**Product**
A standard-size, high-voltage digital servo with a coreless motor. It steers model cars, moves large control surfaces and drives small robot joints.

**Who needs it and why**
- A model-car brand fits it to its upper kits and sells it separately under its own name.
- Its drivers want strength and speed in the mounting they already have.
- The brand reopens the price every year. This is a premium product, but each costly feature must earn its place.

**Volume**
- 20,000 a year.

**Performance at 7.4 V**
- Stall torque 35 kg·cm.
- 545°/s unloaded, or 60° in 0.11 s.
- Holds 3.9 kg on the pin of a 25 mm arm, steadily, in still air up to 40 °C.
- 180° of travel for pulses of 500 to 2,500 µs. A linkage that pushes it further must not harm it.
- Free play at the output under 1°.

**Must fit**
- Frame opening 41 × 20.5 mm, with a notch for the lead at the output end, 8 wide and 5 deep.
- Four 4.5 mm mounting holes on 49.5 × 10 mm. Their seating face is 29.7 mm above the base.
- Output on the long centre line, 10.2 mm from the middle of the holes.
- Arms with the 25-tooth, 5.9 mm spline, 4 mm deep, held by an M3 screw.
- Supply 6.0 to 7.4 V through the keyed three-way servo plug, 2.54 mm pitch.

**Limits**
- Height 52 mm overall.
- Mass 80 g with lead.

**Use and service**
- Dust and grit, vibration, crashes. No water rating.
- Stripped gears can be changed with hand tools.

**Maker**
A precision-mechanics firm with machining, gear cutting, plastic and metal moulding, sheet work, heat treatment, finishing and electronics assembly, plus the usual suppliers of catalogue parts.

# The design

**How much ratio, and where it goes**

The frame opening settles the outside: 40.5 × 20.2 mm, which leaves 18.2 mm between 1 mm walls. The largest coreless motor that suits this is 17 mm across and 20 long. It gives 21 mN·m at stall and 23,500 rpm unloaded. A 26 mm motor would push the height from 46.4 to 52.4 mm, past the limit.

With about 0.9 per mesh, four meshes pass 0.66 of the torque. The 35 kg·cm is 3.43 N·m, so I need at least 3.43 / (0.021 × 0.66) = 247:1. The speed allows at most 23,500 × 6 / 545 = 259:1. I choose 253:1.

Three stages would be cheaper. But the output wheel can be only 17.5 mm across in an 18 mm chamber: 34 teeth of module 0.5, against an 11-tooth pinion, or 3.09:1. The remaining 82:1 in two stages means about 9:1 each, and an 81-tooth wheel of module 0.3 is over 24 mm across. So there are four stages: 9:51, 13:47, 9:36 and 11:34.

One axis per gear fails too. The centre distances add up to 38.25 mm in a 38.5 mm room, before any wheel's radius. I fold the train: the first and third gears share a centre pin, and the second gear turns on the motor's own axis.

**A bearing above the motor's pinion**

That fold needs a lower bearing for the second gear just where the motor shaft comes up. The deck between motor and gears therefore carries a tower. The motor pinion works inside it and meets the first wheel through a window. A bronze bush sits in the tower's roof, and the second wheel is a bell that hangs over the tower.

The second pinion's root circle is 3.0 mm. A 2.5 mm bore would leave 0.25 mm of steel, so this pinion is solid with its own journals. The first and third pinions have room for a bore and run on a hardened 2.5 mm pin.

Each compound gear is a pinion whose teeth are turned down at one end and pressed into a broached star in its wheel. This keys them without a weld or a separate key.

The first two wheels are hard-anodised 7075. At stall the second wheel's teeth carry only 0.35 N·m / 7.05 mm = 50 N. The last mesh carries 3.5 N·m / 8.5 mm = 412 N, so both gears there, and both in the mesh before it, are case-hardened 16MnCr5. The first pinion is 42CrMo4, hardened through. The motor pinion is brass. I estimate 770 MPa at the third pinion's roots and 720 MPa of bending in the centre pin at stall; both need a test.

**The output**

The arm can pull with 3.5 N·m / 25 mm = 140 N at the top of the spline. I put a 6 × 12 × 3 bearing in the roof and a 6 × 13 × 3.5 one in a skirt under the output teeth, 9.55 mm apart between centres. The lower one runs on a hollow post of the deck.

The potentiometer's shaft comes up through that post, and a small acetal fork grips its flats, so no gear play lies between output and sensor. A magnetic sensor wouldn't wear, but it needs a chip just under the shaft. The main board is over 23 mm lower, so that means a second board or a long extra shaft.

The output gear combines a spline, teeth, a stop lug and a blind rectangular socket. At 20,000 a year a metal injection mould pays for these. Moulded teeth scatter too much for the play, so they are skimmed with a hob, and the bearing seats are ground. With 0.02 mm of backlash, the last mesh gives 0.02 / 8.5 rad = 0.13°.

The lug meets shoulders in the top case at 105° each way. At stall that is about 545 N on 1.1 × 2.6 mm, or 190 MPa, below the 275 MPa or so at which 6061-T6 yields.

**The case as a heat sink**

Holding the working load takes 0.96 N·m and 1.9 A, which puts about 3.9 W into the motor while its coil is cold. A moulded plastic case would be cheapest, but 1.5 mm of plastic round the motor costs some 40 K by itself: 3.9 W × 1.5 mm / (0.3 W/mK × 500 mm²). Zinc die casting gives thin walls, but about 27 g of aluminium in case and deck would become 66 g and break the mass limit.

So the case is aluminium in three layers. A two-piece case would need a tub 25 mm deep with 1 mm walls. With three, the middle is a constant section: its own 6063 extrusion, sawn, milled at the ends and bored for the motor. Heat-conducting paste fills the 0.1 mm round the can. Top, cover and deck are milled from 6061, because their seats must be cut true to each other.

Four M2 × 30 screws from below clamp everything. The upper seam stays 0.06 mm open so that the force goes through the deck's corners. An O-ring on the shaft and a thin ring in that seam keep grit out of the gears.

The board lies at the bottom, soldered to the motor's terminals, with film between. Foam under the potentiometer holds its other end on two ledges. The flat lead leaves through a TPU strain relief moulded onto it, trapped in the lower seam. The sensor's three thin wires have their own plug.

**Putting it together**

The gears are pressed up first. The first gear slides under the tower's roof before the centre pin is pressed in; motor and potentiometer are then screwed to the deck. The deck goes into the middle case, followed by the second gear, the output with its lug at neutral, and the third gear. After greasing, the top goes on. Film, foam, board and lead follow from below, then the cover and its screws.

**Against the brief**

- Stall torque: 21 mN·m × 253.3 × 0.66 = 3.5 N·m against 3.43. Not shown: that 2% rests on a guessed 0.9 per mesh, before the volts lost in lead and bridge. Both have to be measured; if the torque falls short, the servo needs a stronger motor.
- Speed: 23,500 rpm / 253.3 = 557°/s against 545. To be tested with grease.
- Steady 3.9 kg: missed at 40 °C. The controller gives up with the case at 85 °C. The coil is then at about 136 °C, where copper resists 1.45 times as much as cold, which makes 5.7 W. A surface of 0.007 m² at 11 W/m²K runs 74 K above the air with that, so it holds to 11 °C at best. Metal that hot burns a finger, so the label and the instructions warn of it. A joint that lets go drops its load, so the controller shorts the motor instead, which doesn't hold the load but slows its fall to about 0.96 / (0.021 × 253.3) × 557 = 100°/s, and the instructions say to keep hands from under it. The 3.9 kg needs a longer, cooler motor; whether one fits the height, the mass and the ears' 29.7 mm has to be worked out, or the buyer asked if a lower load will do.
- Travel: met, ±90° inside stops at ±105°. A linkage that drives it hard into a stop is to be tested.
- Free play: under 0.5° in the train by estimate, plus 0.13° from bearing clearance under a reversed load. To be tested against 1°.
- Frame, holes, output's place and plug: met, with 40.5 × 20.2 mm in 41 × 20.5, holes on 49.5 × 10 seated at 29.7, the output 10.2 from their middle, and a keyed plug at 2.54. The strain relief is 7 mm wide and stands out 4.5, in a notch 8 by 5.
- Arms: met, 25 teeth on 5.9 mm. The grooves run out over 0.7 mm, and a 4 mm deep arm without a lead-in would sit up to that much high if it reached the run-out. So the run-out lies below the arm, in the free length above the O-ring, and the arm has 3.7 mm of full teeth under the 0.3 mm chamfer at the top. A flat arm would rub on a boss as high as its underside, so the boss is flat and ends 0.5 mm lower.
- Height: met, 46.4 mm of 52.
- Mass: not shown. The pieces add up to about 71 g, and the lead's three wires bring about 4 more, which makes 75 of the 80. The board's components, solder, grease and paste come on top and have to be weighed.
- Grit: gear chamber sealed, to be tested. The lower seam is bare metal on metal, so the test must cover board and potentiometer.
- Vibration, crashes and running at 6.0 V: to be tested.
- Gear changes: met with a hex key for the second, third and output gears, whose spares come as sets already pressed together. Missed for the first by itself, whose pin must be pressed out, and for the motor's pinion, which is pressed on its shaft. For these, two more spares are sold, each dearer than a gear: a deck with the first gear and its pin, and a motor with pinion, board and lead.
- Price: not costed.

Some weak spots stay open. At stall, with the arm pulling the worst way, the upper bearing sees about 370 N against a static rating of 290, and the lower 440 against 440. The next larger upper bearing, 13 × 3.5, would stand 0.5 mm up into the 13.2 mm boss and leave 0.1 mm of wall. To take it, the boss must grow to about 15 mm across, and boss and shaft by 0.5 mm in height. At the working load they see only about 100 and 120 N. Stall draws 7 A through a plug rated for 5 and heats the coil fast, so the controller cuts back after 0.6 s and full torque lasts no longer. The plug's maker must confirm 7 A for that long, or the buyer be asked about another plug. The potentiometer will wear.

The model that follows still has the 20 mm long motor, not a longer, cooler one, and the 12 mm upper bearing. Its release, the spares included, waits for that motor or for the buyer's word on a lower load, for the larger bearing, the answer on the plug, and the tests.

design.py (build123d, millimetres) builds the pieces and their assembly, and ends with product, the parts list, where each made piece names the folder of its shop programs. Its other words: bodies: what moves as one, the first standing still; joins: how the copies of a body hold; joints: a tree, each at 0 in the pose drawn; couples: gears, screws, belts and cables; cables: drawn only; order: each copy with the way it comes from, and how far; show: about six seconds of the product at work; yearly: how many are made in a year; spec: the ratings, loads, sizes and flows of such a product; drives: what moves each axis; tools: tool points with their payload. Part 1 of 2:

FILE: design.py
"""Standard-size high-voltage coreless digital servo, 35 kg-cm: four spur stages in a three-layer aluminium case."""

import math

from build123d import *


# Case. A size that ends in _Z is a height above the floor.
LENGTH, WIDTH, CORNER_R = 40.5, 20.2, 1.5
LOWER_SEAM_Z, UPPER_SEAM_Z, TOP_Z = 4.8, 26, 40
TOP_CHAMFER, FOOT_CHAMFER, FOOT_ANGLE, LEAD_IN, EDGE = 0.7, 0.45, 30, 0.3, 0.1
FOOT_H = FOOT_CHAMFER / math.tan(math.radians(FOOT_ANGLE))
WALL, FLOOR = 1, 0.8
ROOM_L, ROOM_W = LENGTH - 2 * WALL, WIDTH - 2 * WALL
SCREW_X, SCREW_Y, SCREW_L, SCREW_HOLE = 17.6, 7.45, 30, 2.2  # four M2 from below
SCREW_HEAD_BORE, SCREW_HEAD_Z, SCREW_THREAD_Z, SCREW_DRILL_Z = 4, 2.2, 33, 34.2
REGISTER_R, REGISTER_PLAY = ROOM_W / 2 - SCREW_Y, 0.02  # the layers locate on each other's inside
SEAM_GAP = 0.06  # the upper seam stays open by a hair, so that the case screws clamp the deck
CORNERS = [(i * SCREW_X, j * SCREW_Y) for i in (1, -1) for j in (1, -1)]

# Ears: standard servo mount, four 4.5 holes on 49.5 x 10
EAR_SPAN, EAR_R, EAR_TIP_R, EAR_UNDER_Z, EAR_TOP_Z = 56, 2.8, 0.5, 29.7, 32.1
MOUNT_L, MOUNT_W, MOUNT_D, MOUNT_SLOT = 49.5, 10, 4.5, 3.4
BLEND_R = 0.4

# Boss round the output, and label
OUTPUT_X = 10.2
BOSS_D, BOSS_Z, BOSS_CHAMFER, SHAFT_HOLE = 13.2, 41.9, 0.5, 6.4  # a flat arm's underside lies 0.5 above the boss
LABEL_X, LABEL_L, LABEL_W, LABEL_R, LABEL_T = -8.1, 18.4, 14.4, 1.5, 0.15
RECESS_MARGIN, RECESS_DEPTH = 0.3, 0.3

# Gear train, 253:1. Each stage: module, pinion's teeth, wheel's teeth
STAGE_1, STAGE_2, STAGE_3, STAGE_4 = (0.3, 9, 51), (0.3, 13, 47), (0.4, 9, 36), (0.5, 11, 34)  # module 0.3 is the finest hob
PRESSURE_ANGLE, SHIFT, THINNING, TOPPING, ROOT_ROUNDING = 20, 0.5, 0.01, 0.1, 0.15  # pinions +SHIFT and topped, wheels -SHIFT
FIRST_FACE, SECOND_FACE, THIRD_FACE, OUTPUT_FACE = 1, 1.8, 2.4, 4.5
FIRST_STUB, SECOND_STUB, THIRD_STUB, STUB_PRESS = 4.2, 3.8, 5.7, 0.02  # turned-down teeth, tight in the wheel's star
FIRST_STAR, SECOND_STAR, THIRD_STAR = 3.6, 3.2, 5  # the stars' drilled cores
THIRD_FLANK_PLAY = 0.01  # the hardened third wheel can't yield as the aluminium ones do: its star is tight on the stub's tips only
BELL_D, BELL_BORE, BELL_ROOF, THIRD_PROUD = 9.8, 8.2, 2.5, 0.15
THIRD_RECESS_D, THIRD_RECESS = 10.4, 0.8
PIN_D, CENTRE_PIN_L, PIN_SUNK, END_PLAY, BORE_LEAD_IN = 2.5, 15, 0.1, 0.06, 0.2
JOURNAL_L = 2.1  # the second pinion has no bore: it is cut on the rear pin, whose two ends turn in bushes
FIRST_RUN, THIRD_RUN = 0.03, 0.02  # play on the centre pin, of which the pressed wheels take some; the bores are too small to grind, so they are reamed, and gauged with the wheel on
BUSH_D, BUSH_L, DECK_BUSH_L, BUSH_FLANGE_D, BUSH_FLANGE_T, BUSH_PRESS = 3.5, 1.8, 1.4, 4.5, 0.3, 0.02
BUSH_BORE, DECK_BUSH_BORE = 2.53, 2.48  # pressing closes a bore by 0.01: three bushes keep 0.02 of play, the deck's grips the centre pin


def centres(stage):
    return stage[0] * (stage[1] + stage[2]) / 2


def pinion_of(stage):
    return stage[0], stage[1], SHIFT


def wheel_of(stage):
    return stage[0], stage[2], -SHIFT


def thinning_of(gear):
    """Half a mesh's backlash; more in the two fast meshes, where the wheels' anodising and the motor's seat take some."""
    return {wheel_of(STAGE_1): 6 * THINNING, pinion_of(STAGE_2): 4 * THINNING}.get(gear, THINNING)


def tip_d(module, count, shift):
    return module * (count + 2 + 2 * shift - 2 * TOPPING * (shift > 0))


CENTRE_X = OUTPUT_X - centres(STAGE_4)
REAR_X = CENTRE_X - centres(STAGE_3)
MOTOR_X = CENTRE_X - centres(STAGE_1)

# Gear deck
DECK_T, RIM_W, RIM_H, RIM_LEAD_IN, WELL_T, WELL_CUT, WELL_FILLET, WHEEL_ROOM = 2, 1, 0.8, 0.2, 1.5, 3.7, 2.1, 16
DECK_Z = UPPER_SEAM_Z - DECK_T
RIM_Z, WELL_Z = UPPER_SEAM_Z + RIM_H, DECK_Z + WELL_T
TOWER_D, TOWER_BORE, TOWER_OPEN, WINDOW_Z, TOWER_Z = 7.8, 5.53, 0.9, 28.1, 30.7
POST_D, POST_BORE = 7.4, 3.03  # the post's reamed bore centres the potentiometer's shaft under the output
COLLAR_D, POT_BOSS_D, POT_THREAD_L, POT_DRILL_L = 8.4, 3.4, 3.5, 4.4
MOTOR_SCREW_HOLE = 1.8

# Heights in the gear chamber: wheels pass each other by 0.3, and float 0.18 at most
CEILING_Z, ROOF_Z, BUSH_SEAT_Z = 37, 38.8, 39.3
FIRST_Z = WELL_Z + BUSH_FLANGE_T + END_PLAY
SECOND_Z, THIRD_Z, OUTPUT_Z, OUTPUT_TEETH_Z = 27.15, 29.25, 27.2, 29.2
BELL_ROOF_Z = TOWER_Z + BUSH_FLANGE_T + END_PLAY
TRAIN_TOP_Z = CEILING_Z - BUSH_FLANGE_T - END_PLAY
FIRST_PINION_L, SECOND_PINION_L, THIRD_PINION_L = THIRD_Z - END_PLAY - FIRST_Z, TRAIN_TOP_Z - BELL_ROOF_Z, TRAIN_TOP_Z - THIRD_Z
CHAMBER_W, CHAMBER_CUT, CHAMBER_R, SPINE_W, LIGHTEN_END_X = 18, 5.6, 3, 5.8, 1.5

# Hard stops, 210 degrees apart: a lug on the output gear lands flat on a shoulder of the top case
STOP_ANGLE, STOP_FACE, LUG_FROM, LUG_TO, LUG_Z = 105, 2.7, 4.4, 7, 36.7  # STOP_FACE: from the output's axis; LUG_FROM, LUG_TO: along that face
SHOULDER_Z, SHOULDER_Y, SHOULDER_TIP_X, SHOULDER_FOOT_X, SHOULDER_R = 34.1, 5.9, 5.6, 3.5, 2.05

# Output shaft. Spline: 25T servo standard, 5.9 across, tapped M3
SHAFT_D, SHAFT_PLAY, SHAFT_SHOULDER_D, SHAFT_Z = 6, 0.01, 7, 46.4
SPLINE_D, SPLINE_ROOT_D, SPLINE_TEETH, SPLINE_L, SPLINE_RUN_OUT, SPLINE_CHAMFER, SPLINE_GAP, SPLINE_FLOOR = 5.9, 5.3, 25, 4.7, 0.7, 0.3, 0.56, 0.1  # SPLINE_L: 4 in the arm, and the run-out below it
ARM_THREAD, ARM_THREAD_L, ARM_DRILL_L, ARM_SINK_D = 3, 6, 7.5, 3.6  # depths
UPPER_BEARING, LOWER_BEARING = (6, 12, 3), (6, 13, 3.5)  # MR126 and 686, both open, and so narrower than their shielded kinds (4 and 5)
BEARING_PRESS, SHAFT_FLOAT = 0.01, 0.15  # the bearings' C3 clearance takes the press; the float keeps the case screws' force off the balls
SKIRT_D, WEB_T, HOLLOW_D, DRAFT = 14.8, 1.2, 11.8, 0.25  # a skirt under the teeth holds the lower bearing, 9.55 from the upper
WEB_Z = OUTPUT_TEETH_Z + OUTPUT_FACE - WEB_T
SHAFT_CORD, GLAND_D, GLAND_H, RING_RELIEF_D, RING_RELIEF = 1, 7.6, 1.3, 10.6, 0.1  # O-ring 6 x 1
GLAND_Z = CEILING_Z + UPPER_BEARING[2]
SEAM_CORD, SEAM_REBATE_W, SEAM_REBATE_DEPTH = 0.5, 0.6, 0.4  # O-ring 35 x 0.5; both rings keep grease in and grit out of the gears, the case isn't watertight

# Sensor coupler: an acetal fork, pressed into the output gear, whose jaws spring onto the potentiometer's flats
SOCKET_L, SOCKET_W, SOCKET_R, SOCKET_Z = 4.1, 3.2, 0.3, 36.3
COUPLER_W, COUPLER_HEAD, COUPLER_PRESS, PRONG_T, PRONG_L, PRONG_GAP = 2.6, 1.1, 0.08, 0.9, 3.8, 1.9
JAW_L, JAW_RAMP, JAW_GRIP = 0.8, 0.4, 0.04

# Middle case and bottom cover inside
PORT_D, PORT_WALL, PORT_SLIT = 2.4, 0.8, 1.4
CRADLE_BORE, CRADLE_REACH, CHANNEL_R, CHANNEL_SLIT = 17.2, 2.5, 0.5, 2.2  # the motor lies in it with 0.1 of heat-conducting paste, which isn't drawn
SPIGOT_H, SPIGOT_ROOM, PILLAR_R, LEDGE_R, COVER_FILLET = 0.8, 1, 1.9, 2.8, 1.5

# Motor
MOTOR_D, MOTOR_L, MOTOR_BOSS_D, MOTOR_BOSS_H, MOTOR_SHAFT_D, MOTOR_SHAFT_L = 17, 20, 5.5, 1, 1.5, 3.4
MOTOR_SCREW_Y, MOTOR_THREAD_L, MOTOR_SCREW_L = 6, 3.2, 4
TERMINAL_Y, TERMINAL_D, TERMINAL_L = 6.5, 0.9, 1.6
CAN_WALL, CAN_FRONT, CAN_REAR, MAGNET_D, MAGNET_L, COIL_T, AIR_GAP, COMMUTATOR_D = 0.7, 3.6, 1.5, 12.6, 11, 0.9, 0.3, 3
MOTOR_PINION_L, MOTOR_PINION_BORE = 2, 1.45

# Potentiometer
POT_Z, POT_W, POT_H, POT_FLANGE_T, POT_BUSH_D, POT_BUSH_H, POT_PLAY = 20.5, 10, 8.25, 1.2, 6, 4, 0.1
POT_SCREW_Y, POT_EAR_W, POT_KEY_W, POT_KEY_H = 7, 3.2, 2.4, 2
POT_SHAFT_D, POT_FLATS, POT_FLATS_Z, POT_SHAFT_Z = 3, 1.7, 31, 33.6
POT_LUG_X, POT_LUG_PITCH, POT_LUG_W, POT_LUG_T = -6.5, 2.5, 1.2, 0.4

# Board and what lies on it
BOARD_L, BOARD_W, BOARD_T, BOARD_PLAY, FILM_T = 35.8, 17.4, 0.8, 0.3, 0.25
BOARD_TOP_Z = DECK_Z - MOTOR_L - FILM_T
LEDGE_Z = BOARD_TOP_Z - BOARD_T
LEDGE_PLAY = 0.2  # the board lies on the two ledges at the lead's end; the other two stand clear, since the motor's length varies
LEAD_HOLE_X, LEAD_HOLE_PITCH, LEAD_HOLE, TERMINAL_HOLE = 14, 2.2, 1, 1
BAY_X, BAY_Y, BAY_W = 1.2, 4, 2.6  # the potentiometer's wires are laid into this bay from the board's edge
FILM_D, FILM_HOLE = 16.6, 1.2
FOAM_L, FOAM_W, FOAM_T, FOAM_NOTCH_L, FOAM_NOTCH_W, FOAM_ARM_L = 9.8, 17.8, 10, 3, 8, 7.5  # no seal: 1.5 of squeeze keeps the board on its ledges

# The potentiometer's plug and socket (JST ACH, three ways at 1.2), on the board's open side
CONNECTOR_X, CONNECTOR_Y, CONNECTOR_PITCH = 5.8, 5, 1.2
HEADER, HOUSING, HOUSING_KEY, HOUSING_PRESS = (4.6, 5.4, 1.4), (3.6, 4.2, 1.1), 0.6, 0.04
LOOP_Z, LOOP_PITCH = 17, 0.8  # the wires' slack stands in a loop between the motor and the potentiometer

# Lead, strain relief and plug (JR servo plug, three sockets at 2.54)
LEAD_Z, WIRE_D, LEAD_WEB, SENSOR_WIRE_D = 5.3, 1.4, 0.6, 0.6
RELIEF_W, RELIEF_H, RELIEF_T, RELIEF_R = 7, 4.4, 1.2, 0.5
NOSE_L, NOSE_ROOT, NOSE_TIP = 3.3, (6.2, 3.4), (5.4, 2.6)
WAIST_W, WAIST_H, WAIST_SQUEEZE, RELIEF_INNER_T = 5.8, 3, 0.35, 0.9  # moulded onto the lead and fused to it: a tug goes through the inner flange into the case
PLUG_L, PLUG_W, PLUG_T, PLUG_PITCH, PLUG_KEY, PLUG_SOCKET, PLUG_WINDOW = 14, 7.9, 2.6, 2.54, 0.7, 1, (4, 1.4, 0.4)
HANK_X, HANK_Y, HANK_NEAR_Y, HANK_BENDS, TWIST_X = 75, -42, -13, (9, 12, 10, 6.5), (28, 44)  # 260 of lead, coiled beside the case
PLUG_X, PLUG_Y = HANK_X + 2 * (HANK_BENDS[2] - HANK_BENDS[1] - HANK_BENDS[3]), -28

ON_BASE = (Align.CENTER, Align.CENTER, Align.MIN)


def level(z, base=0):
    """The plane at height z, in a piece whose origin lies at height base."""
    return Plane.XY.offset(z - base)


def polar(radius, radians):
    return radius * math.cos(radians), radius * math.sin(radians)


def near(shape, x, y):
    """The corners of a sketch that lie at (x, y) and at its mirror images."""
    return [v for v in shape.vertices() if math.hypot(abs(v.X) - abs(x), abs(v.Y) - abs(y)) < 0.01]


def rounded_path(corners, radii):
    """Lines through the corners, each inner one rounded with its radius."""
    corners = [Vector(c) for c in corners]
    here = corners[0]
    for before, corner, after, radius in zip(corners, corners[1:], corners[2:], radii):
        into, out = (corner - before).normalized(), (after - corner).normalized()
        setback = radius * math.tan(math.radians(into.get_angle(out)) / 2)
        Line(here, corner - into * setback)
        here = corner + out * setback
        if radius:
            TangentArc(corner - into * setback, here, tangent=into)
    Line(here, corners[-1])


# ---------------------------------------------------------------- outlines


def case_outline():
    with BuildSketch() as outline:
        RectangleRounded(LENGTH, WIDTH, CORNER_R)
    return outline.sketch


def register_outline(grow=0):
    with BuildSketch() as outline:
        RectangleRounded(ROOM_L + 2 * grow, ROOM_W + 2 * grow, REGISTER_R + grow)
    return outline.sketch


def ear_outline():
    with BuildSketch() as outline:
        RectangleRounded(EAR_SPAN, WIDTH, EAR_R)
        with GridLocations(MOUNT_L, MOUNT_W, 2, 2):
            Circle(MOUNT_D / 2, mode=Mode.SUBTRACT)
        with GridLocations(EAR_SPAN, MOUNT_W, 2, 2):
            Rectangle(EAR_SPAN - MOUNT_L, MOUNT_SLOT, mode=Mode.SUBTRACT)
        fillet(near(outline, EAR_SPAN / 2, (MOUNT_W + MOUNT_SLOT) / 2), EAR_TIP_R)
    return outline.sketch


def chamber_outline(stops=False):
    """The gear chamber: round about the output gear, with clipped corners at the motor's end; stops: less the two shoulders that the stop lug meets."""
    end, side, face = -ROOM_L / 2, CHAMBER_W / 2, OUTPUT_X - STOP_FACE
    shoulder = [(face, side), (face, SHOULDER_Y), (SHOULDER_TIP_X, SHOULDER_Y), (SHOULDER_FOOT_X, side)]
    half = [(OUTPUT_X, side), *shoulder * stops, (end + CHAMBER_CUT, side), (end, side - CHAMBER_CUT)]
    with BuildSketch() as outline:
        with BuildLine():
            corners = half + [(x, -y) for x, y in reversed(half)]
            rounded_path(corners, [0 if abs(y) == SHOULDER_Y else SHOULDER_R if x == face else CHAMBER_R for x, y in corners[1:-1]])
            ThreePointArc((OUTPUT_X, -side), (OUTPUT_X + side, 0), (OUTPUT_X, side))
        make_face()
    return outline.sketch


def lightening_outline():
    """The pocket in the roof, round the spine that carries the two pin bushes."""
    with BuildSketch() as outline:
        add(chamber_outline())
        with Locations((LIGHTEN_END_X, 0)):
            Rectangle(LENGTH, WIDTH, align=(Align.MIN, Align.CENTER), mode=Mode.SUBTRACT)
        with Locations(((REAR_X + OUTPUT_X) / 2, 0)):
            SlotCenterToCenter(OUTPUT_X - REAR_X, SPINE_W, mode=Mode.SUBTRACT)
        fillet(outline.vertices().group_by(Axis.X)[-1], CHAMBER_R)
    return outline.sketch


def well_outline():
    """The deck's sunk floor, inside its rim and its four corners."""
    with BuildSketch() as outline:
        Rectangle(ROOM_L - 2 * RIM_W, ROOM_W - 2 * RIM_W)
        chamfer(outline.vertices(), WELL_CUT)
        fillet(outline.vertices(), WELL_FILLET)
    return outline.sketch


def mount_outline():
    """The potentiometer's mount: a collar, run out to a boss on each side."""
    lean = math.asin((COLLAR_D - POT_BOSS_D) / 2 / POT_SCREW_Y)
    (x0, y0), (x1, y1) = polar(COLLAR_D / 2, lean), polar(POT_BOSS_D / 2, lean)
    half = [(x1, -POT_SCREW_Y - y1), (x0, -y0), (x0, y0), (x1, POT_SCREW_Y + y1)]
    with BuildSketch() as outline:
        Polygon(*half, *[(-x, -y) for x, y in half], align=None)
        Circle(COLLAR_D / 2)
        with GridLocations(0, 2 * POT_SCREW_Y, 1, 2):
            Circle(POT_BOSS_D / 2)
    return outline.sketch


def label_outline(grow=0):
    with BuildSketch() as outline:
        RectangleRounded(LABEL_L + 2 * grow, LABEL_W + 2 * grow, LABEL_R + grow)
    return outline.sketch


def middle_section(bore=CRADLE_BORE):
    """The extrusion: a thin tube with a cradle round the motor. Two screws pass through channels behind the cradle and two through ports, all open; the deck lies on cradle and ports."""
    ports = [(x, y) for x, y in CORNERS if x > 0]
    with BuildSketch() as room:
        add(register_outline())
        with Locations((MOTOR_X + CRADLE_REACH, 0)):
            Rectangle(ROOM_L, ROOM_W, align=(Align.MAX, Align.CENTER), mode=Mode.SUBTRACT)
        with Locations(*ports):
            RectangleRounded(PORT_D + 2 * PORT_WALL, PORT_D + 2 * PORT_WALL, PORT_D / 2 + PORT_WALL / 2, mode=Mode.SUBTRACT)
            Circle(PORT_D / 2)
        for x, y in ports:
            with Locations(Location((x, y), math.copysign(135, -y))):
                Rectangle(PORT_D + PORT_WALL, PORT_SLIT, align=(Align.MIN, Align.CENTER))
        with Locations((MOTOR_X, 0)):
            Circle(bore / 2)
    with BuildSketch() as channels:
        add(register_outline())
        with Locations((MOTOR_X, 0)):
            Rectangle(LENGTH, WIDTH, align=(Align.MIN, Align.CENTER), mode=Mode.SUBTRACT)
            Circle(CRADLE_BORE / 2 + PORT_WALL, mode=Mode.SUBTRACT)
        fillet(channels.vertices().sort_by_distance((MOTOR_X, 0))[:4], CHANNEL_R)
        with Locations((MOTOR_X, 0)):
            for turn in (135, -135):
                Rectangle(CRADLE_BORE / 2 + 2 * PORT_WALL, CHANNEL_SLIT, turn, align=(Align.MIN, Align.CENTER))
    with BuildSketch() as section:
        add(case_outline())
        add([room.sketch, channels.sketch], mode=Mode.SUBTRACT)
    return section.sketch


def cover_pocket(pillar_r):
    """The bottom cover's pocket, round four corner pillars that reach pillar_r inward of the screws."""
    x, y = SCREW_X - pillar_r, SCREW_Y - pillar_r
    with BuildSketch() as outline:
        Rectangle(2 * x, ROOM_W)
        Rectangle(ROOM_L, 2 * y)
        fillet(near(outline, x, y), pillar_r)
        fillet(near(outline, x, ROOM_W / 2) + near(outline, ROOM_L / 2, y), COVER_FILLET)
    return outline.sketch


def teeth(module, count, shift, tight=0, across=None):
    """Involute teeth, the first on +x; across: their tips are turned down to that diameter; tight: they are that much thinner."""
    angle, pitch, thinning = math.radians(PRESSURE_ANGLE), module * count / 2, thinning_of((module, count, shift)) + tight
    base, root, tip = pitch * math.cos(angle), pitch + module * (shift - 1.25), (across or tip_d(module, count, shift)) / 2

    def half(radius):
        roll = math.acos(min(base / radius, 1))
        return (math.pi / 2 + 2 * shift * math.tan(angle) - thinning / module) / count + math.tan(angle) - angle - math.tan(roll) + roll

    heel = root + ROOT_ROUNDING * module
    foot = max(heel, base)
    radii = [heel] * (heel < base) + [foot + (tip - foot) * k / 4 for k in range(5)]
    step = math.tau / count
    with BuildSketch() as outline:
        with BuildLine():
            for k in range(count):
                rising, falling = ([polar(r, k * step + way * half(r)) for r in radii] for way in (-1, 1))
                for flank in (rising, falling):
                    Spline(flank[-5:])
                    if heel < base:
                        Line(flank[:2])
                ThreePointArc(rising[-1], polar(tip, k * step), falling[-1])
                ThreePointArc(falling[0], polar(root, (k + 0.5) * step), polar(heel, (k + 1) * step - half(heel)))
        make_face()
    return outline.sketch


def star(stage, stub, core, flank_play=-STUB_PRESS):
    """The broached hole of a wheel: it grips the turned-down teeth of that stage's pinion by their tips, and by their flanks unless these have play."""
    with BuildSketch() as outline:
        add(teeth(*pinion_of(stage), tight=-flank_play, across=stub - STUB_PRESS))
        Circle(core / 2)
    return outline.sketch


def spline_outline():
    """The spline's section, its teeth run out to the journal's diameter."""
    with BuildSketch() as outline:
        Circle(SHAFT_D / 2)
        with PolarLocations(0, SPLINE_TEETH, 180 / SPLINE_TEETH):
            flare = SPLINE_FLOOR + (SPLINE_GAP - SPLINE_FLOOR) * (SHAFT_D - SPLINE_ROOT_D) / (SPLINE_D - SPLINE_ROOT_D)
            Polygon((SPLINE_ROOT_D / 2, SPLINE_FLOOR / 2), (SPLINE_ROOT_D / 2, -SPLINE_FLOOR / 2), (SHAFT_D / 2, -flare / 2), (SHAFT_D / 2, flare / 2), align=None, mode=Mode.SUBTRACT)
    return outline.sketch


def lug_outline():
    """The stop lug, on +x at neutral; each flank lies along its shoulder when the gear has turned by STOP_ANGLE."""
    cos, sin = polar(1, math.radians(180 - STOP_ANGLE))
    flank = [(STOP_FACE * cos + along * sin, STOP_FACE * sin - along * cos) for along in (LUG_TO, LUG_FROM)]
    with BuildSketch() as outline:
        Polygon(*flank, *[(x, -y) for x, y in reversed(flank)], align=None)
    return outline.sketch


def socket_outline():
    with BuildSketch() as outline:
        RectangleRounded(SOCKET_L, SOCKET_W, SOCKET_R)
    return outline.sketch


def coupler_outline():
    """The fork, hanging from y = 0."""
    head, jaw, inner, tip = (SOCKET_L + COUPLER_PRESS) / 2, POT_FLATS / 2 - JAW_GRIP, PRONG_GAP / 2, -COUPLER_HEAD - PRONG_L
    half = [(head - LEAD_IN, 0), (head, -LEAD_IN), (head, -COUPLER_HEAD), (inner + PRONG_T, -COUPLER_HEAD - LEAD_IN), (inner + PRONG_T, tip), (jaw + LEAD_IN, tip),
            (jaw, tip + JAW_RAMP), (jaw, tip + JAW_RAMP + JAW_L), (inner, tip + 2 * JAW_RAMP + JAW_L), (inner, -COUPLER_HEAD)]
    with BuildSketch() as outline:
        Polygon(*[(-x, y) for x, y in half], *reversed(half), align=None)
        fillet(near(outline, inner, COUPLER_HEAD), LEAD_IN)
    return outline.sketch


def housing_outline(tight=0):
    """The potentiometer's plug; its cut corner is the key."""
    with BuildSketch() as outline:
        Rectangle(HOUSING[0] - tight, HOUSING[1] - tight)
        chamfer(outline.vertices().group_by(Axis.X)[-1].sort_by(Axis.Y)[0], HOUSING_KEY)
    return outline.sketch


def film_outline():
    with BuildSketch() as outline:
        Circle(FILM_D / 2)
        with GridLocations(0, 2 * TERMINAL_Y, 1, 2):
            Circle(FILM_HOLE / 2, mode=Mode.SUBTRACT)
    return outline.sketch


def foam_outline():
    """Between the potentiometer and the board, from wall to wall; notched for the lead, with one arm that reaches the motor."""
    with BuildSketch() as outline:
        Rectangle(FOAM_L, FOAM_W)
        with Locations((-FOAM_L / 2, -FOAM_W / 2)):
            Rectangle(FOAM_ARM_L, (FOAM_W - FOAM_NOTCH_W) / 2, align=(Align.MAX, Align.MIN))
        with Locations((FOAM_L / 2, 0)):
            Rectangle(2 * FOAM_NOTCH_L, FOAM_NOTCH_W, mode=Mode.SUBTRACT)
        fillet(outline.vertices(), 1)
    return outline.sketch


def board_outline():
    """As it lies in the case."""
    x, y = SCREW_X - PILLAR_R - BOARD_PLAY, SCREW_Y - PILLAR_R - BOARD_PLAY
    with BuildSketch() as outline:
        Rectangle(2 * x, BOARD_W)
        Rectangle(BOARD_L, 2 * y)
        fillet(near(outline, x, y), PILLAR_R + BOARD_PLAY)
        fillet(near(outline, x, BOARD_W / 2), COVER_FILLET - BOARD_PLAY)
        with Locations((BAY_X, BAY_Y)):
            RectangleRounded(BAY_W, BOARD_W, 1, align=(Align.CENTER, Align.MIN), mode=Mode.SUBTRACT)
    return outline.sketch


# ---------------------------------------------------------------- case


def make_top_case():
    base = UPPER_SEAM_Z
    with BuildPart() as ears:  # a plate round the body, blended into it, then cut to the ears' outline
        with BuildSketch(level(EAR_UNDER_Z, base)):
            Rectangle(2 * EAR_SPAN, 2 * WIDTH)
        extrude(amount=EAR_TOP_Z - EAR_UNDER_Z)
        with BuildSketch(level(EAR_TOP_Z, base)):
            add(case_outline())
        extrude(amount=2 * BLEND_R)
        fillet(ears.faces().filter_by(Plane.XY).sort_by(Axis.Z)[1].inner_wires()[0].edges(), BLEND_R)
        extrude(ear_outline(), amount=TOP_Z - base, mode=Mode.INTERSECT)
    with BuildPart() as top:
        extrude(case_outline(), amount=TOP_Z - base)
        chamfer(top.edges().group_by(Axis.Z)[-1], TOP_CHAMFER)
        with Locations((OUTPUT_X, 0, TOP_Z - base)):
            Cylinder(BOSS_D / 2, BOSS_Z - TOP_Z, align=ON_BASE)
        fillet(top.edges().filter_by(GeomType.CIRCLE).group_by(SortBy.RADIUS)[-1].sort_by(Axis.Z)[0], BLEND_R)
        chamfer(top.edges().sort_by(Axis.Z)[-1], BOSS_CHAMFER)
        add(ears.part)
        with BuildSketch(level(TOP_Z, base)):
            with Locations((LABEL_X, 0)):
                add(label_outline(RECESS_MARGIN))
        extrude(amount=-RECESS_DEPTH, mode=Mode.SUBTRACT)
        # the inside
        for outline, z in ((register_outline(), RIM_Z), (chamber_outline(), SHOULDER_Z), (chamber_outline(stops=True), CEILING_Z), (lightening_outline(), ROOF_Z)):
            extrude(outline, amount=z - base, dir=(0, 0, 1), mode=Mode.SUBTRACT)
        with Locations((OUTPUT_X, 0, 0)):
            for d, z in ((UPPER_BEARING[1] - BEARING_PRESS, GLAND_Z), (RING_RELIEF_D, GLAND_Z + RING_RELIEF), (GLAND_D, GLAND_Z + GLAND_H), (SHAFT_HOLE, BOSS_Z)):
                Cylinder(d / 2, z - base, align=ON_BASE, mode=Mode.SUBTRACT)
        with Locations((CENTRE_X, 0, 0), (REAR_X, 0, 0)):
            Cylinder(BUSH_D / 2, BUSH_SEAT_Z - base, align=ON_BASE, mode=Mode.SUBTRACT)
        for x, d in ((OUTPUT_X, UPPER_BEARING[1] - BEARING_PRESS), (CENTRE_X, BUSH_D), (REAR_X, BUSH_D)):
            with Locations((x, 0, CEILING_Z - base)):
                Cone(d / 2 + LEAD_IN, d / 2, LEAD_IN, align=ON_BASE, mode=Mode.SUBTRACT)
        with Locations(*[(x, y, RIM_H) for x, y in CORNERS]):  # M2
            Cylinder(1, SCREW_THREAD_Z - RIM_Z, align=ON_BASE, mode=Mode.SUBTRACT)
            Cylinder(0.8, SCREW_DRILL_Z - RIM_Z, align=ON_BASE, mode=Mode.SUBTRACT)
    return top.part


def make_middle_case():
    base = LOWER_SEAM_Z
    with BuildPart() as middle:
        extrude(middle_section(), amount=UPPER_SEAM_Z - SEAM_GAP - base)
        extrude(register_outline(), amount=SPIGOT_ROOM, mode=Mode.SUBTRACT)
        for grow, depth in ((0, DECK_T), (SEAM_REBATE_W, SEAM_REBATE_DEPTH)):
            with BuildSketch(level(UPPER_SEAM_Z, base)):
                add(register_outline(grow))
            extrude(amount=-depth, mode=Mode.SUBTRACT)
        with Locations((LENGTH / 2, 0, LEAD_Z - base)):
            Box(4 * WALL, WAIST_W, WAIST_H, mode=Mode.SUBTRACT)
    return middle.part


def make_bottom_cover():
    with BuildPart() as cover:
        extrude(case_outline(), amount=LOWER_SEAM_Z)
        foot = cover.faces().sort_by(Axis.Z)[0]
        chamfer(foot.edges(), FOOT_CHAMFER, FOOT_H, reference=foot)
        for pillar_r, z in ((LEDGE_R, FLOOR), (PILLAR_R, LEDGE_Z)):
            with BuildSketch(level(z)):
                add(cover_pocket(pillar_r))
            extrude(amount=LOWER_SEAM_Z, mode=Mode.SUBTRACT)
        with BuildSketch(level(LEDGE_Z)):
            add(cover_pocket(PILLAR_R))
            split(bisect_by=Plane.YZ, keep=Keep.BOTTOM)
        extrude(amount=-LEDGE_PLAY, mode=Mode.SUBTRACT)
        with Locations(*[(x, y, LOWER_SEAM_Z) for x, y in CORNERS]):
            Cylinder(REGISTER_R - REGISTER_PLAY, SPIGOT_H, align=ON_BASE)
        chamfer(cover.edges().group_by(Axis.Z)[-1], LEAD_IN)
        with Locations(*CORNERS):
            Cylinder(SCREW_HOLE / 2, LOWER_SEAM_Z + SPIGOT_H, align=ON_BASE, mode=Mode.SUBTRACT)
            Cylinder(SCREW_HEAD_BORE / 2, SCREW_HEAD_Z, align=ON_BASE, mode=Mode.SUBTRACT)
        with Locations((LENGTH / 2, 0, LEAD_Z)):
            Box(4 * WALL, WAIST_W, WAIST_H, mode=Mode.SUBTRACT)
    return cover.part


def make_gear_deck():
    base = DECK_Z
    with BuildPart() as deck:
        extrude(register_outline(-REGISTER_PLAY), amount=RIM_Z - base)
        chamfer(deck.edges().group_by(Axis.Z)[-1], RIM_LEAD_IN)
        chamfer(deck.edges().group_by(Axis.Z)[0], LEAD_IN)
        with BuildSketch(level(WELL_Z, base)):
            add(well_outline())
        extrude(amount=RIM_Z - WELL_Z, mode=Mode.SUBTRACT)
        with Locations((OUTPUT_X, 0, 0)):  # post of the lower bearing
            Cylinder(POST_D / 2, OUTPUT_Z - base, align=ON_BASE)
            Cylinder((LOWER_BEARING[0] - SHAFT_PLAY) / 2, TOWER_Z - base, align=ON_BASE)
        chamfer(deck.edges().sort_by(Axis.Z)[-1], LEAD_IN)
        with Locations((CENTRE_X, 0, WELL_T)):  # its foot is cut back for the first wheel
            Cylinder(WHEEL_ROOM / 2, OUTPUT_Z - WELL_Z, align=ON_BASE, mode=Mode.SUBTRACT)
        with Locations((MOTOR_X, 0, 0)):  # tower of the rear pin; the motor's pinion works inside it, through a window
            Cylinder(TOWER_D / 2, TOWER_Z - base, align=ON_BASE)
            Cylinder(TOWER_BORE / 2, WINDOW_Z - base, align=ON_BASE, mode=Mode.SUBTRACT)
            with Locations((TOWER_OPEN, 0, WELL_T)):
                Box(TOWER_D / 2, TOWER_D, WINDOW_Z - WELL_Z, align=(Align.MIN, Align.CENTER, Align.MIN), mode=Mode.SUBTRACT)
            with GridLocations(0, 2 * MOTOR_SCREW_Y, 1, 2):
                Cylinder(MOTOR_SCREW_HOLE / 2, WELL_T, align=ON_BASE, mode=Mode.SUBTRACT)
        for x, floor, mouth in ((CENTRE_X, DECK_Z, WELL_Z), (REAR_X, WINDOW_Z, TOWER_Z)):  # seats of the bushes
            with Locations((x, 0, mouth - base)):
                CounterSinkHole(BUSH_D / 2, BUSH_D / 2 + RIM_LEAD_IN, mouth - floor, 90)
        with BuildSketch():  # mount of the potentiometer
            with Locations((OUTPUT_X, 0)):
                add(mount_outline())
        extrude(amount=POT_Z - base)
        with Locations((OUTPUT_X, 0, POT_Z - base)):
            Cylinder(POT_BUSH_D / 2 + POT_PLAY, POT_BUSH_H + LEAD_IN, align=ON_BASE, mode=Mode.SUBTRACT)
            Cylinder(POST_BORE / 2, TOP_Z, align=ON_BASE, mode=Mode.SUBTRACT)
            Box(COLLAR_D, POT_KEY_W + POT_PLAY, POT_KEY_H + LEAD_IN, align=(Align.MAX, Align.CENTER, Align.MIN), mode=Mode.SUBTRACT)
            with GridLocations(0, 2 * POT_SCREW_Y, 1, 2):  # M1.6
                Cylinder(0.8, POT_THREAD_L, align=ON_BASE, mode=Mode.SUBTRACT)
                Cylinder(0.625, POT_DRILL_L, align=ON_BASE, mode=Mode.SUBTRACT)
        with Locations((OUTPUT_X, 0, POT_Z + POT_BUSH_H + LEAD_IN - base)):
            Cone(POST_BORE / 2 + LEAD_IN, POST_BORE / 2, LEAD_IN, align=ON_BASE, mode=Mode.SUBTRACT)
        with Locations(*CORNERS):  # the case screws clamp these corners between the top and the middle case
            Cylinder(SCREW_HOLE / 2, RIM_Z - base, align=ON_BASE, mode=Mode.SUBTRACT)
    return deck.part


def flanged_bush(length, bore):
    with BuildPart() as bush:
        Cylinder(BUSH_FLANGE_D / 2, BUSH_FLANGE_T, align=ON_BASE)
        Cylinder((BUSH_D + BUSH_PRESS) / 2, BUSH_FLANGE_T + length, align=ON_BASE)
        chamfer(bush.edges().sort_by(Axis.Z)[-1], EDGE)
        Hole(bore / 2)
        Cone(bore / 2 + BORE_LEAD_IN, bore / 2, BORE_LEAD_IN, align=ON_BASE, mode=Mode.SUBTRACT)
    return bush.part


def make_pin_bush():
    return flanged_bush(BUSH_L, BUSH_BORE)


def make_deck_bush():
    return flanged_bush(DECK_BUSH_L, DECK_BUSH_BORE)


# ---------------------------------------------------------------- gears


def make_motor_pinion():
    with BuildPart() as pinion:
        extrude(teeth(*pinion_of(STAGE_1)), amount=MOTOR_PINION_L)
        Hole(MOTOR_PINION_BORE / 2)
    return pinion.part


def stub_pinion(stage, length, stub, stub_l):
    """From z = 0 to stub_l the pinion's teeth are turned down and chamfered, to go into a wheel."""
    outside = tip_d(*pinion_of(stage))
    with BuildPart() as pinion:
        extrude(teeth(*pinion_of(stage)), amount=length)
        with BuildSketch(Plane.XZ):
            Polygon((stub / 2 - LEAD_IN, 0), (outside, 0), (outside, stub_l), (stub / 2, stub_l), (stub / 2, LEAD_IN), align=None)
        revolve(axis=Axis.Z, mode=Mode.SUBTRACT)
    return pinion.part


def bored_pinion(stage, length, stub, stub_l, play):
    """A pinion that runs on the centre pin."""
    bore = (PIN_D + play) / 2
    with BuildPart() as pinion:
        add(stub_pinion(stage, length, stub, stub_l))
        with Locations((0, 0, length)):
            CounterSinkHole(bore, bore + BORE_LEAD_IN, length, 90)
        Cone(bore + BORE_LEAD_IN, bore, BORE_LEAD_IN, align=ON_BASE, mode=Mode.SUBTRACT)
    return pinion.part


def make_first_pinion():
    return bored_pinion(STAGE_2, FIRST_PINION_L, FIRST_STUB, FIRST_FACE, FIRST_RUN)


def make_second_pinion():  # one piece with the rear pin
    with BuildPart() as pinion:
        with Locations((0, 0, -JOURNAL_L)):
            Cylinder(PIN_D / 2, SECOND_PINION_L + 2 * JOURNAL_L, align=ON_BASE)
        chamfer(pinion.edges().filter_by(GeomType.CIRCLE), BORE_LEAD_IN)
        add(stub_pinion(STAGE_3, SECOND_PINION_L, SECOND_STUB, BELL_ROOF))
    return pinion.part


def make_third_pinion():
    return bored_pinion(STAGE_4, THIRD_PINION_L, THIRD_STUB, THIRD_FACE + THIRD_PROUD, THIRD_RUN)


def star_hole(stage, stub, core, height, flank_play=-STUB_PRESS):
    """The star through a wheel of that height, countersunk where the pinion enters."""
    with BuildPart() as hole:
        extrude(star(stage, stub, core, flank_play), amount=height)
        with Locations((0, 0, height - stub / 2)):
            Cone(0, stub / 2, stub / 2, align=ON_BASE)
    return hole.part


def make_first_wheel():
    with BuildPart() as wheel:
        extrude(teeth(*wheel_of(STAGE_1)), amount=FIRST_FACE)
        add(star_hole(STAGE_2, FIRST_STUB, FIRST_STAR, FIRST_FACE), mode=Mode.SUBTRACT)
    return wheel.part


def make_second_wheel():  # a bell over the deck's tower
    hollow = BELL_ROOF_Z - SECOND_Z
    with BuildPart() as wheel:
        extrude(teeth(*wheel_of(STAGE_2)), amount=SECOND_FACE)
        Cylinder(BELL_D / 2, hollow + BELL_ROOF, align=ON_BASE)
        chamfer(wheel.edges().sort_by(Axis.Z)[-1], LEAD_IN)
        Cylinder(BELL_BORE / 2, hollow, align=ON_BASE, mode=Mode.SUBTRACT)
        add(star_hole(STAGE_3, SECOND_STUB, SECOND_STAR, hollow + BELL_ROOF), mode=Mode.SUBTRACT)
    return wheel.part


def make_third_wheel():
    with BuildPart() as wheel:
        extrude(teeth(*wheel_of(STAGE_3)), amount=THIRD_FACE)
        Cylinder(THIRD_RECESS_D / 2, THIRD_RECESS, align=ON_BASE, mode=Mode.SUBTRACT)
        add(star_hole(STAGE_4, THIRD_STUB, THIRD_STAR, THIRD_FACE, THIRD_FLANK_PLAY), mode=Mode.SUBTRACT)
    return wheel.part


def make_output_gear():
    base, length, journal = OUTPUT_Z, SHAFT_Z - OUTPUT_Z, (SHAFT_D - SHAFT_PLAY) / 2
    shoulder, slope = CEILING_Z - SHAFT_FLOAT - base, math.tan(math.radians(DRAFT))
    with BuildPart() as spline:
        with Locations((0, 0, length - SPLINE_L)):
            Cone(SPLINE_D / 2, SPLINE_D / 2 - slope * SPLINE_L, SPLINE_L, align=ON_BASE)
        chamfer(spline.edges().sort_by(Axis.Z)[-1], SPLINE_CHAMFER)
        with BuildSketch(level(SHAFT_Z - SPLINE_L, base)):
            add(spline_outline())
        extrude(amount=SPLINE_L, taper=DRAFT, mode=Mode.INTERSECT)
        with Locations((0, 0, length - SPLINE_L)):  # the grooves run out into the journal
            Cone(journal, SPLINE_ROOT_D / 2 - EDGE / 2, SPLINE_RUN_OUT, align=ON_BASE)
    with BuildPart() as gear:
        Cylinder(SKIRT_D / 2, OUTPUT_TEETH_Z - base, align=ON_BASE)
        for outline, top in ((teeth(*wheel_of(STAGE_4)), OUTPUT_TEETH_Z + OUTPUT_FACE), (lug_outline(), LUG_Z)):
            with BuildSketch(level(OUTPUT_TEETH_Z, base)):
                add(outline)
            extrude(amount=top - OUTPUT_TEETH_Z)
        Cone(SHAFT_SHOULDER_D / 2 + slope * shoulder, SHAFT_SHOULDER_D / 2, shoulder, align=ON_BASE)
        Cylinder(journal, length - SPLINE_L, align=ON_BASE)
        add(spline.part)
        with Locations((0, 0, length)):
            CounterSinkHole(ARM_THREAD / 2, ARM_SINK_D / 2, ARM_THREAD_L, 90)
            Hole(ARM_THREAD / 2 - 0.25, ARM_DRILL_L)
        # the bearing's seat, the hollow under the web and the coupler's socket
        bore = (LOWER_BEARING[1] - BEARING_PRESS) / 2
        Cylinder(bore, LOWER_BEARING[2], align=ON_BASE, mode=Mode.SUBTRACT)
        Cone(bore + LEAD_IN, bore, LEAD_IN, align=ON_BASE, mode=Mode.SUBTRACT)
        Cylinder(HOLLOW_D / 2, WEB_Z - base, align=ON_BASE, mode=Mode.SUBTRACT)
        extrude(socket_outline(), amount=SOCKET_Z - base, mode=Mode.SUBTRACT)
    return gear.part


def make_sensor_coupler():
    with BuildPart() as coupler:
        extrude(coupler_outline(), amount=COUPLER_W / 2, both=True)
    return coupler.part


# ---------------------------------------------------------------- board and soft pieces

LEAD_HOLES = [(LEAD_HOLE_X, k * LEAD_HOLE_PITCH) for k in (-1, 0, 1)]  # minus, plus, signal
TERMINAL_HOLES = [(MOTOR_X, k * TERMINAL_Y) for k in (-1, 1)]


def make_board():  # its parts face the bottom cover, so it lies turned over about x
    with BuildPart() as board:
        with BuildSketch():
            add(board_outline())
            mirror(about=Plane.XZ, mode=Mode.REPLACE)
        extrude(amount=BOARD_T, dir=(0, 0, 1))
        for places, d in ((LEAD_HOLES, LEAD_HOLE), (TERMINAL_HOLES, TERMINAL_HOLE)):
            with Locations(*places):
                Hole(d / 2)
    return board.part


def make_insulator():
    with BuildPart() as film:
        extrude(film_outline(), amount=FILM_T)
    return film.part


def make_foam_pad():
    with BuildPart() as pad:
        extrude(foam_outline(), amount=FOAM_T)
    return pad.part


def make_label():
    with BuildPart() as label:
        extrude(label_outline(), amount=LABEL_T)
    return label.part


def make_strain_relief():  # along x, from the case's end wall at x = 0
    with BuildPart() as relief:
        for start, thick in ((0, RELIEF_T), (-WALL - RELIEF_INNER_T, RELIEF_INNER_T)):
            with BuildSketch(Plane.YZ.offset(start)):
                RectangleRounded(RELIEF_W, RELIEF_H, RELIEF_R)
            extrude(amount=thick)
        with BuildSketch(Plane.YZ):
            Rectangle(WAIST_W + WAIST_SQUEEZE, WAIST_H + WAIST_SQUEEZE)
        extrude(amount=-WALL)
        for x, size in ((RELIEF_T, NOSE_ROOT), (RELIEF_T + NOSE_L, NOSE_TIP)):
            with BuildSketch(Plane.YZ.offset(x)):
                RectangleRounded(*size, 2 * RELIEF_R)
        loft(ruled=True)
        extrude(lead_section(), amount=LENGTH / 4, both=True, mode=Mode.SUBTRACT)
    return relief.part


def lead_section():
    """The flat lead: three wires, joined by their insulation."""
    with BuildSketch(Plane.YZ) as section:
        Rectangle(2 * WIRE_D, LEAD_WEB)
        for k in (-1, 0, 1):
            with Locations((k * WIRE_D, 0)):
                Circle(WIRE_D / 2)
    return section.sketch


# ---------------------------------------------------------------- bought parts


def make_motor_can():  # front face on z = 0
    room = MOTOR_L - CAN_FRONT - CAN_REAR
    with BuildPart() as can:
        with Locations((0, 0, -MOTOR_L)):
            Cylinder(MOTOR_D / 2, MOTOR_L, align=ON_BASE)
        chamfer(can.edges().filter_by(GeomType.CIRCLE), LEAD_IN)
        Cylinder(MOTOR_BOSS_D / 2, MOTOR_BOSS_H, align=ON_BASE)
        with Locations((0, 0, -CAN_FRONT - room)):
            Cylinder(MOTOR_D / 2 - CAN_WALL, room, align=ON_BASE, mode=Mode.SUBTRACT)
        with Locations((0, 0, -CAN_FRONT - MAGNET_L)):  # the fixed magnet, on the sleeve of the shaft's bearings
            Cylinder(MAGNET_D / 2, MAGNET_L, align=ON_BASE)
            Cylinder(MOTOR_SHAFT_D / 2 + 0.02, MOTOR_L, align=ON_BASE, mode=Mode.SUBTRACT)
        with Locations((0, MOTOR_SCREW_Y, -MOTOR_THREAD_L), (0, -MOTOR_SCREW_Y, -MOTOR_THREAD_L)):  # M1.6
            Cylinder(0.8, MOTOR_THREAD_L, align=ON_BASE, mode=Mode.SUBTRACT)
        with Locations(*[(0, y, -MOTOR_L - TERMINAL_L) for _, y in TERMINAL_HOLES]):
            Cylinder(TERMINAL_D / 2, TERMINAL_L, align=ON_BASE)
    return can.part


def make_motor_rotor():  # shaft, commutator and the self-supporting coil
    foot, hub = CAN_REAR - MOTOR_L + END_PLAY, -CAN_FRONT - MAGNET_L - END_PLAY
    with BuildPart() as rotor:
        with Locations((0, 0, hub - COIL_T)):
            Cylinder(MAGNET_D / 2 + AIR_GAP + COIL_T, MAGNET_L + COIL_T - AIR_GAP, align=ON_BASE)
        with Locations((0, 0, hub)):
            Cylinder(MAGNET_D / 2 + AIR_GAP, MAGNET_L, align=ON_BASE, mode=Mode.SUBTRACT)
        with Locations((0, 0, foot)):
            Cylinder(COMMUTATOR_D / 2, hub - foot, align=ON_BASE)
            Cylinder(MOTOR_SHAFT_D / 2, MOTOR_SHAFT_L - foot, align=ON_BASE)
        chamfer(rotor.edges().sort_by(Axis.Z)[-1], EDGE)
    return rotor.part


def make_potentiometer_body():  # mounting face on z = 0
    with BuildPart() as body:
        with BuildSketch():
            RectangleRounded(POT_W, POT_W, 1)
        extrude(amount=-POT_H)
        with BuildSketch():
            SlotCenterToCenter(2 * POT_SCREW_Y, POT_EAR_W, rotation=90)
            with GridLocations(0, 2 * POT_SCREW_Y, 1, 2):
                Circle(MOTOR_SCREW_HOLE / 2, mode=Mode.SUBTRACT)
        extrude(amount=-POT_FLANGE_T)
        Cylinder(POT_BUSH_D / 2, POT_BUSH_H, align=ON_BASE)
        chamfer(body.edges().sort_by(Axis.Z)[-1], LEAD_IN)
        Box(COLLAR_D / 2, POT_KEY_W, POT_KEY_H, align=(Align.MAX, Align.CENTER, Align.MIN))
        with BuildSketch(level(-POT_H + POT_FLANGE_T)):  # three solder lugs
            with Locations(*[(POT_LUG_X - POT_LUG_W / 2, k * POT_LUG_PITCH) for k in (-1, 0, 1)]):
                Rectangle(POT_W / 4, POT_LUG_W, align=(Align.MIN, Align.CENTER))
        extrude(amount=POT_LUG_T)
        with Locations((0, 0, -POT_H / 2)):
            Cylinder(POT_SHAFT_D / 2 + 0.02, POT_H + POT_BUSH_H, align=ON_BASE, mode=Mode.SUBTRACT)
            Cylinder(POT_W / 2 - 1, POT_FLANGE_T + 2 * END_PLAY, align=ON_BASE, mode=Mode.SUBTRACT)
    return body.part


def make_potentiometer_shaft():
    with BuildPart() as shaft:
        with Locations((0, 0, END_PLAY - POT_H / 2)):
            Cylinder(POT_W / 2 - 1 - EDGE, POT_FLANGE_T, align=ON_BASE)  # the wiper's carrier
            Cylinder(POT_SHAFT_D / 2, POT_SHAFT_Z - POT_Z + POT_H / 2 - END_PLAY, align=ON_BASE)
        with Locations((0, 0, POT_FLATS_Z - POT_Z)):
            with GridLocations(POT_FLATS + POT_SHAFT_D, 0, 2, 1):
                Box(POT_SHAFT_D, POT_SHAFT_D, POT_SHAFT_Z - POT_FLATS_Z, align=ON_BASE, mode=Mode.SUBTRACT)
        chamfer(shaft.edges().group_by(Axis.Z)[-1], LEAD_IN)
    return shaft.part


def bearing_ring(size, outer):
    """A ring of a miniature ball bearing; the balls are drawn with the outer one."""
    bore, across, wide = size
    pitch, section = (bore + across) / 4, (across - bore) / 2
    ring, ball = 0.26 * section, 0.3 * section
    with BuildPart() as part:
        with BuildSketch(Plane.XZ) as profile:
            with Locations(((across - ring) / 2 if outer else (bore + ring) / 2, wide / 2)):
                Rectangle(ring, wide)
            chamfer(profile.vertices(), EDGE / 2)
            if not outer:
                with Locations((pitch, wide / 2)):
                    Circle(ball + 0.01, mode=Mode.SUBTRACT)
        revolve(axis=Axis.Z)
        if outer:
            with Locations((0, 0, wide / 2)):
                with PolarLocations(pitch, 10):
                    Sphere(ball, rotation=(0, 0, 180))
    return part.part


def make_upper_bearing_outer():
    return bearing_ring(UPPER_BEARING, True)


def make_upper_bearing_inner():
    return bearing_ring(UPPER_BEARING, False)


def make_lower_bearing_outer():
    return bearing_ring(LOWER_BEARING, True)


def make_lower_bearing_inner():
    return bearing_ring(LOWER_BEARING, False)


def make_centre_pin():
    with BuildPart() as pin:
        Cylinder(PIN_D / 2, CENTRE_PIN_L, align=ON_BASE)
        chamfer(pin.edges().filter_by(GeomType.CIRCLE), BORE_LEAD_IN)
    return pin.part

def make_sensor_socket():  # its soldered face on z = 0, open toward -z, the wires leave toward -x
    with BuildPart() as socket:
        with BuildSketch():
            Rectangle(*HEADER[:2])
        extrude(amount=-HEADER[2])
        with BuildSketch(level(-HEADER[2])):
            add(housing_outline(HOUSING_PRESS))
            with Locations(*[(0, k * CONNECTOR_PITCH) for k in (-1, 0, 1)]):
                Rectangle(HEADER[0], SENSOR_WIRE_D + EDGE, align=(Align.MAX, Align.CENTER))
        extrude(amount=HOUSING[2], mode=Mode.SUBTRACT)
    return socket.part


def make_sensor_plug():
    with BuildPart() as plug:
        extrude(housing_outline(), amount=HOUSING[2])
        chamfer(plug.edges().group_by(Axis.Z)[-1], BORE_LEAD_IN)
    return plug.part


def make_case_screw():  # ISO 4762 M2
    with BuildPart() as screw:
        Cylinder(1.9, 2, align=ON_BASE)
        with Locations((0, 0, -SCREW_L)):
            Cylinder(1, SCREW_L, align=ON_BASE)
        chamfer([screw.edges().sort_by(Axis.Z)[k] for k in (0, -1)], 0.2)
        with BuildSketch(level(2)):
            RegularPolygon(0.75, 6, major_radius=False)
        extrude(amount=-1.1, mode=Mode.SUBTRACT)
    return screw.part


def make_motor_screw():  # ISO 7045 M1.6
    with BuildPart() as screw:
        Cylinder(1.6, 1.3, align=ON_BASE)
        fillet(screw.edges().sort_by(Axis.Z)[-1], 0.6)
        with Locations((0, 0, -MOTOR_SCREW_L)):
            Cylinder(0.8, MOTOR_SCREW_L, align=ON_BASE)
        chamfer(screw.edges().sort_by(Axis.Z)[0], 0.2)
        with BuildSketch(level(1.3)):
            Rectangle(1.6, 0.4)
            Rectangle(0.4, 1.6)
        extrude(amount=-0.8, mode=Mode.SUBTRACT)
    return screw.part


def make_sensor_screw():
    return make_motor_screw()


def make_shaft_ring():
    with BuildPart() as ring:
        Torus((SHAFT_D + SHAFT_CORD) / 2, SHAFT_CORD / 2)
    return ring.part


def make_seam_ring():  # as it lies round the deck
    with BuildPart() as ring:
        with BuildSketch(Plane.XZ):
            with Locations(((ROOM_L + SEAM_REBATE_W) / 2, 0)):
                Circle(SEAM_CORD / 2)
        sweep(path=register_outline(SEAM_REBATE_W / 2).wire())
    return ring.part


def make_plug():  # lies on z = 0, the wires enter at y = 0, the sockets open toward +y
    with BuildPart() as plug:
        Box(PLUG_W, PLUG_L, PLUG_T, align=(Align.CENTER, Align.MIN, Align.MIN))
        chamfer(plug.edges().filter_by(Axis.Y).group_by(Axis.Z)[0], PLUG_KEY)
        with BuildSketch(Plane.XZ.offset(-PLUG_L)):
            with Locations(*[(k * PLUG_PITCH, PLUG_T / 2) for k in (-1, 0, 1)]):
                Rectangle(PLUG_SOCKET, PLUG_SOCKET)
        extrude(amount=PLUG_L / 2, mode=Mode.SUBTRACT)
        with Locations(*[(k * PLUG_PITCH, PLUG_L - PLUG_WINDOW[0] - 1, PLUG_T) for k in (-1, 0, 1)]):
            Box(PLUG_WINDOW[1], PLUG_WINDOW[0], 2 * PLUG_WINDOW[2], mode=Mode.SUBTRACT)
    return plug.part


# ---------------------------------------------------------------- wiring and timing


def lead_wire(k):
    """Wire k of the flat lead (-1 brown, 0 red, 1 orange): from the board through the relief, twisted upright, coiled, to the plug."""
    first, second, third, last = HANK_BENDS
    inner_x, low = HANK_X - 2 * second + 2 * third, 1.5 * WIRE_D
    stations = [  # x, y, z, heading, twist
        (ROOM_L / 2 - RELIEF_INNER_T, 0, LEAD_Z, 0, 0),
        (LENGTH / 2 + RELIEF_T + NOSE_L, 0, LEAD_Z, 0, 0),
        (TWIST_X[0], 0, LEAD_Z, 0, 20),
        (sum(TWIST_X) / 2, 0, LEAD_Z + 0.4, 0, 65),
        (TWIST_X[1], 0, LEAD_Z + 0.3, 0, 90),
        (HANK_X - first, 0, low, 0, 90),
        (HANK_X, -first, low, -90, 90),
        (HANK_X, HANK_Y, low, -90, 90),
        (HANK_X - second, HANK_Y - second, low, 180, 90),
        (HANK_X - 2 * second, HANK_Y, low, 90, 90),
        (HANK_X - 2 * second, HANK_NEAR_Y, low, 90, 90),
        (inner_x - third, HANK_NEAR_Y + third, low, 0, 90),
        (inner_x, HANK_NEAR_Y, low, -90, 90),
        (inner_x, HANK_Y, low, -90, 90),
        (inner_x - last, HANK_Y - last, low, 180, 90),
        (PLUG_X, HANK_Y, low, 90, 75),
    ]
    x, y = LEAD_HOLES[k + 1]
    way = [["case", [x, y, BOARD_TOP_Z], [0.8, 0, 0.6]]]
    for x, y, z, heading, twist in stations:
        (dx, dy), (side, up) = polar(1, math.radians(heading)), polar(k * WIRE_D, math.radians(twist))
        way.append(["case", [x - side * dy, y + side * dx, z + up], [dx, dy, 0]])
    return way + [["case", [PLUG_X - k * PLUG_PITCH, PLUG_Y, PLUG_T / 2], [0, 1, 0]]]


def sensor_wire(k):
    """Wire k of the potentiometer (-1 black, 0 V; 0 yellow, wiper; 1 red, 3.3 V): from its plug up through the board's bay, over the loop and down to its lug."""
    lug_x, lug_y, loop_y = OUTPUT_X + POT_LUG_X, -k * POT_LUG_PITCH, CONNECTOR_Y + 1.5 + k * LOOP_PITCH
    across = Vector(lug_x - BAY_X, lug_y - loop_y)
    return [["case", *station] for station in (
        ([CONNECTOR_X - HOUSING[0] / 2, CONNECTOR_Y + k * CONNECTOR_PITCH, LEDGE_Z - HEADER[2] + HOUSING[2] / 2], [-1, 0, 0]),
        ([BAY_X, CONNECTOR_Y + LOOP_PITCH + k * LOOP_PITCH, BOARD_TOP_Z + 1], [0, 0, 1]),
        ([BAY_X, loop_y, LOOP_Z], [0, 0, 1]),
        ([BAY_X + across.X / 2, loop_y + across.Y / 2, LOOP_Z + across.length / 2], list(across.normalized())),
        ([lug_x, lug_y, LOOP_Z], [0, 0, -1]),
        ([lug_x, lug_y, POT_Z - POT_H + POT_FLANGE_T + POT_LUG_T], [0, 0, -1]))]


def meshed(left, right, right_angle):
    """The turn of a gear of left teeth that meshes with one of right teeth on its +x side."""
    return (180 - right * (right_angle - 180)) % 360 / left


THIRD_TURN = meshed(STAGE_4[1], STAGE_4[2], 0)
SECOND_TURN = meshed(STAGE_3[1], STAGE_3[2], THIRD_TURN)
FIRST_TURN = 180 + (180 - STAGE_2[2] * SECOND_TURN) % 360 / STAGE_2[1]
MOTOR_TURN = meshed(STAGE_1[1], STAGE_1[2], FIRST_TURN)
OVER = Rot(180, 0, 0)

if __name__ == "__main__":
    bush, case_screw, motor_screw, sensor_screw = make_pin_bush(), make_case_screw(), make_motor_screw(), make_sensor_screw()
    assembly = Compound(children=[
        Pos(0, 0, LOWER_SEAM_Z) * make_middle_case(),  # Middle case-1
        Pos(0, 0, UPPER_SEAM_Z) * make_top_case(),  # Top case-1
        Pos(0, 0, 0) * make_bottom_cover(),  # Bottom cover-1
        Pos(0, 0, DECK_Z) * make_gear_deck(),  # Gear deck-1
        *[Pos(x, y, SCREW_HEAD_Z) * OVER * case_screw for x, y in CORNERS],  # Case screw
        Pos(CENTRE_X, 0, WELL_Z + BUSH_FLANGE_T) * OVER * make_deck_bush(),  # Deck bush-1
        Pos(REAR_X, 0, TOWER_Z + BUSH_FLANGE_T) * OVER * bush,  # Pin bush-1
        Pos(CENTRE_X, 0, CEILING_Z - BUSH_FLANGE_T) * bush,  # Pin bush-2
        Pos(REAR_X, 0, CEILING_Z - BUSH_FLANGE_T) * bush,  # Pin bush-3
        Pos(CENTRE_X, 0, DECK_Z + PIN_SUNK) * make_centre_pin(),  # Centre pin-1
        Pos(MOTOR_X, 0, DECK_Z) * make_motor_can(),  # Motor can-1
        Pos(MOTOR_X, 0, DECK_Z) * make_motor_rotor(),  # Motor rotor-1
        *[Pos(MOTOR_X, y, WELL_Z) * motor_screw for y in (MOTOR_SCREW_Y, -MOTOR_SCREW_Y)],  # Motor screw
        Pos(MOTOR_X, 0, DECK_Z + MOTOR_SHAFT_L - MOTOR_PINION_L) * Rot(0, 0, MOTOR_TURN) * make_motor_pinion(),  # Motor pinion-1
        Pos(CENTRE_X, 0, FIRST_Z) * Rot(0, 0, FIRST_TURN) * make_first_wheel(),  # First wheel-1
        Pos(CENTRE_X, 0, FIRST_Z) * Rot(0, 0, FIRST_TURN) * make_first_pinion(),  # First pinion-1
        Pos(REAR_X, 0, SECOND_Z) * Rot(0, 0, SECOND_TURN) * make_second_wheel(),  # Second wheel-1
        Pos(REAR_X, 0, BELL_ROOF_Z) * Rot(0, 0, SECOND_TURN) * make_second_pinion(),  # Second pinion-1
        Pos(CENTRE_X, 0, TRAIN_TOP_Z - THIRD_PROUD) * Rot(0, 0, THIRD_TURN) * OVER * make_third_wheel(),  # Third wheel-1
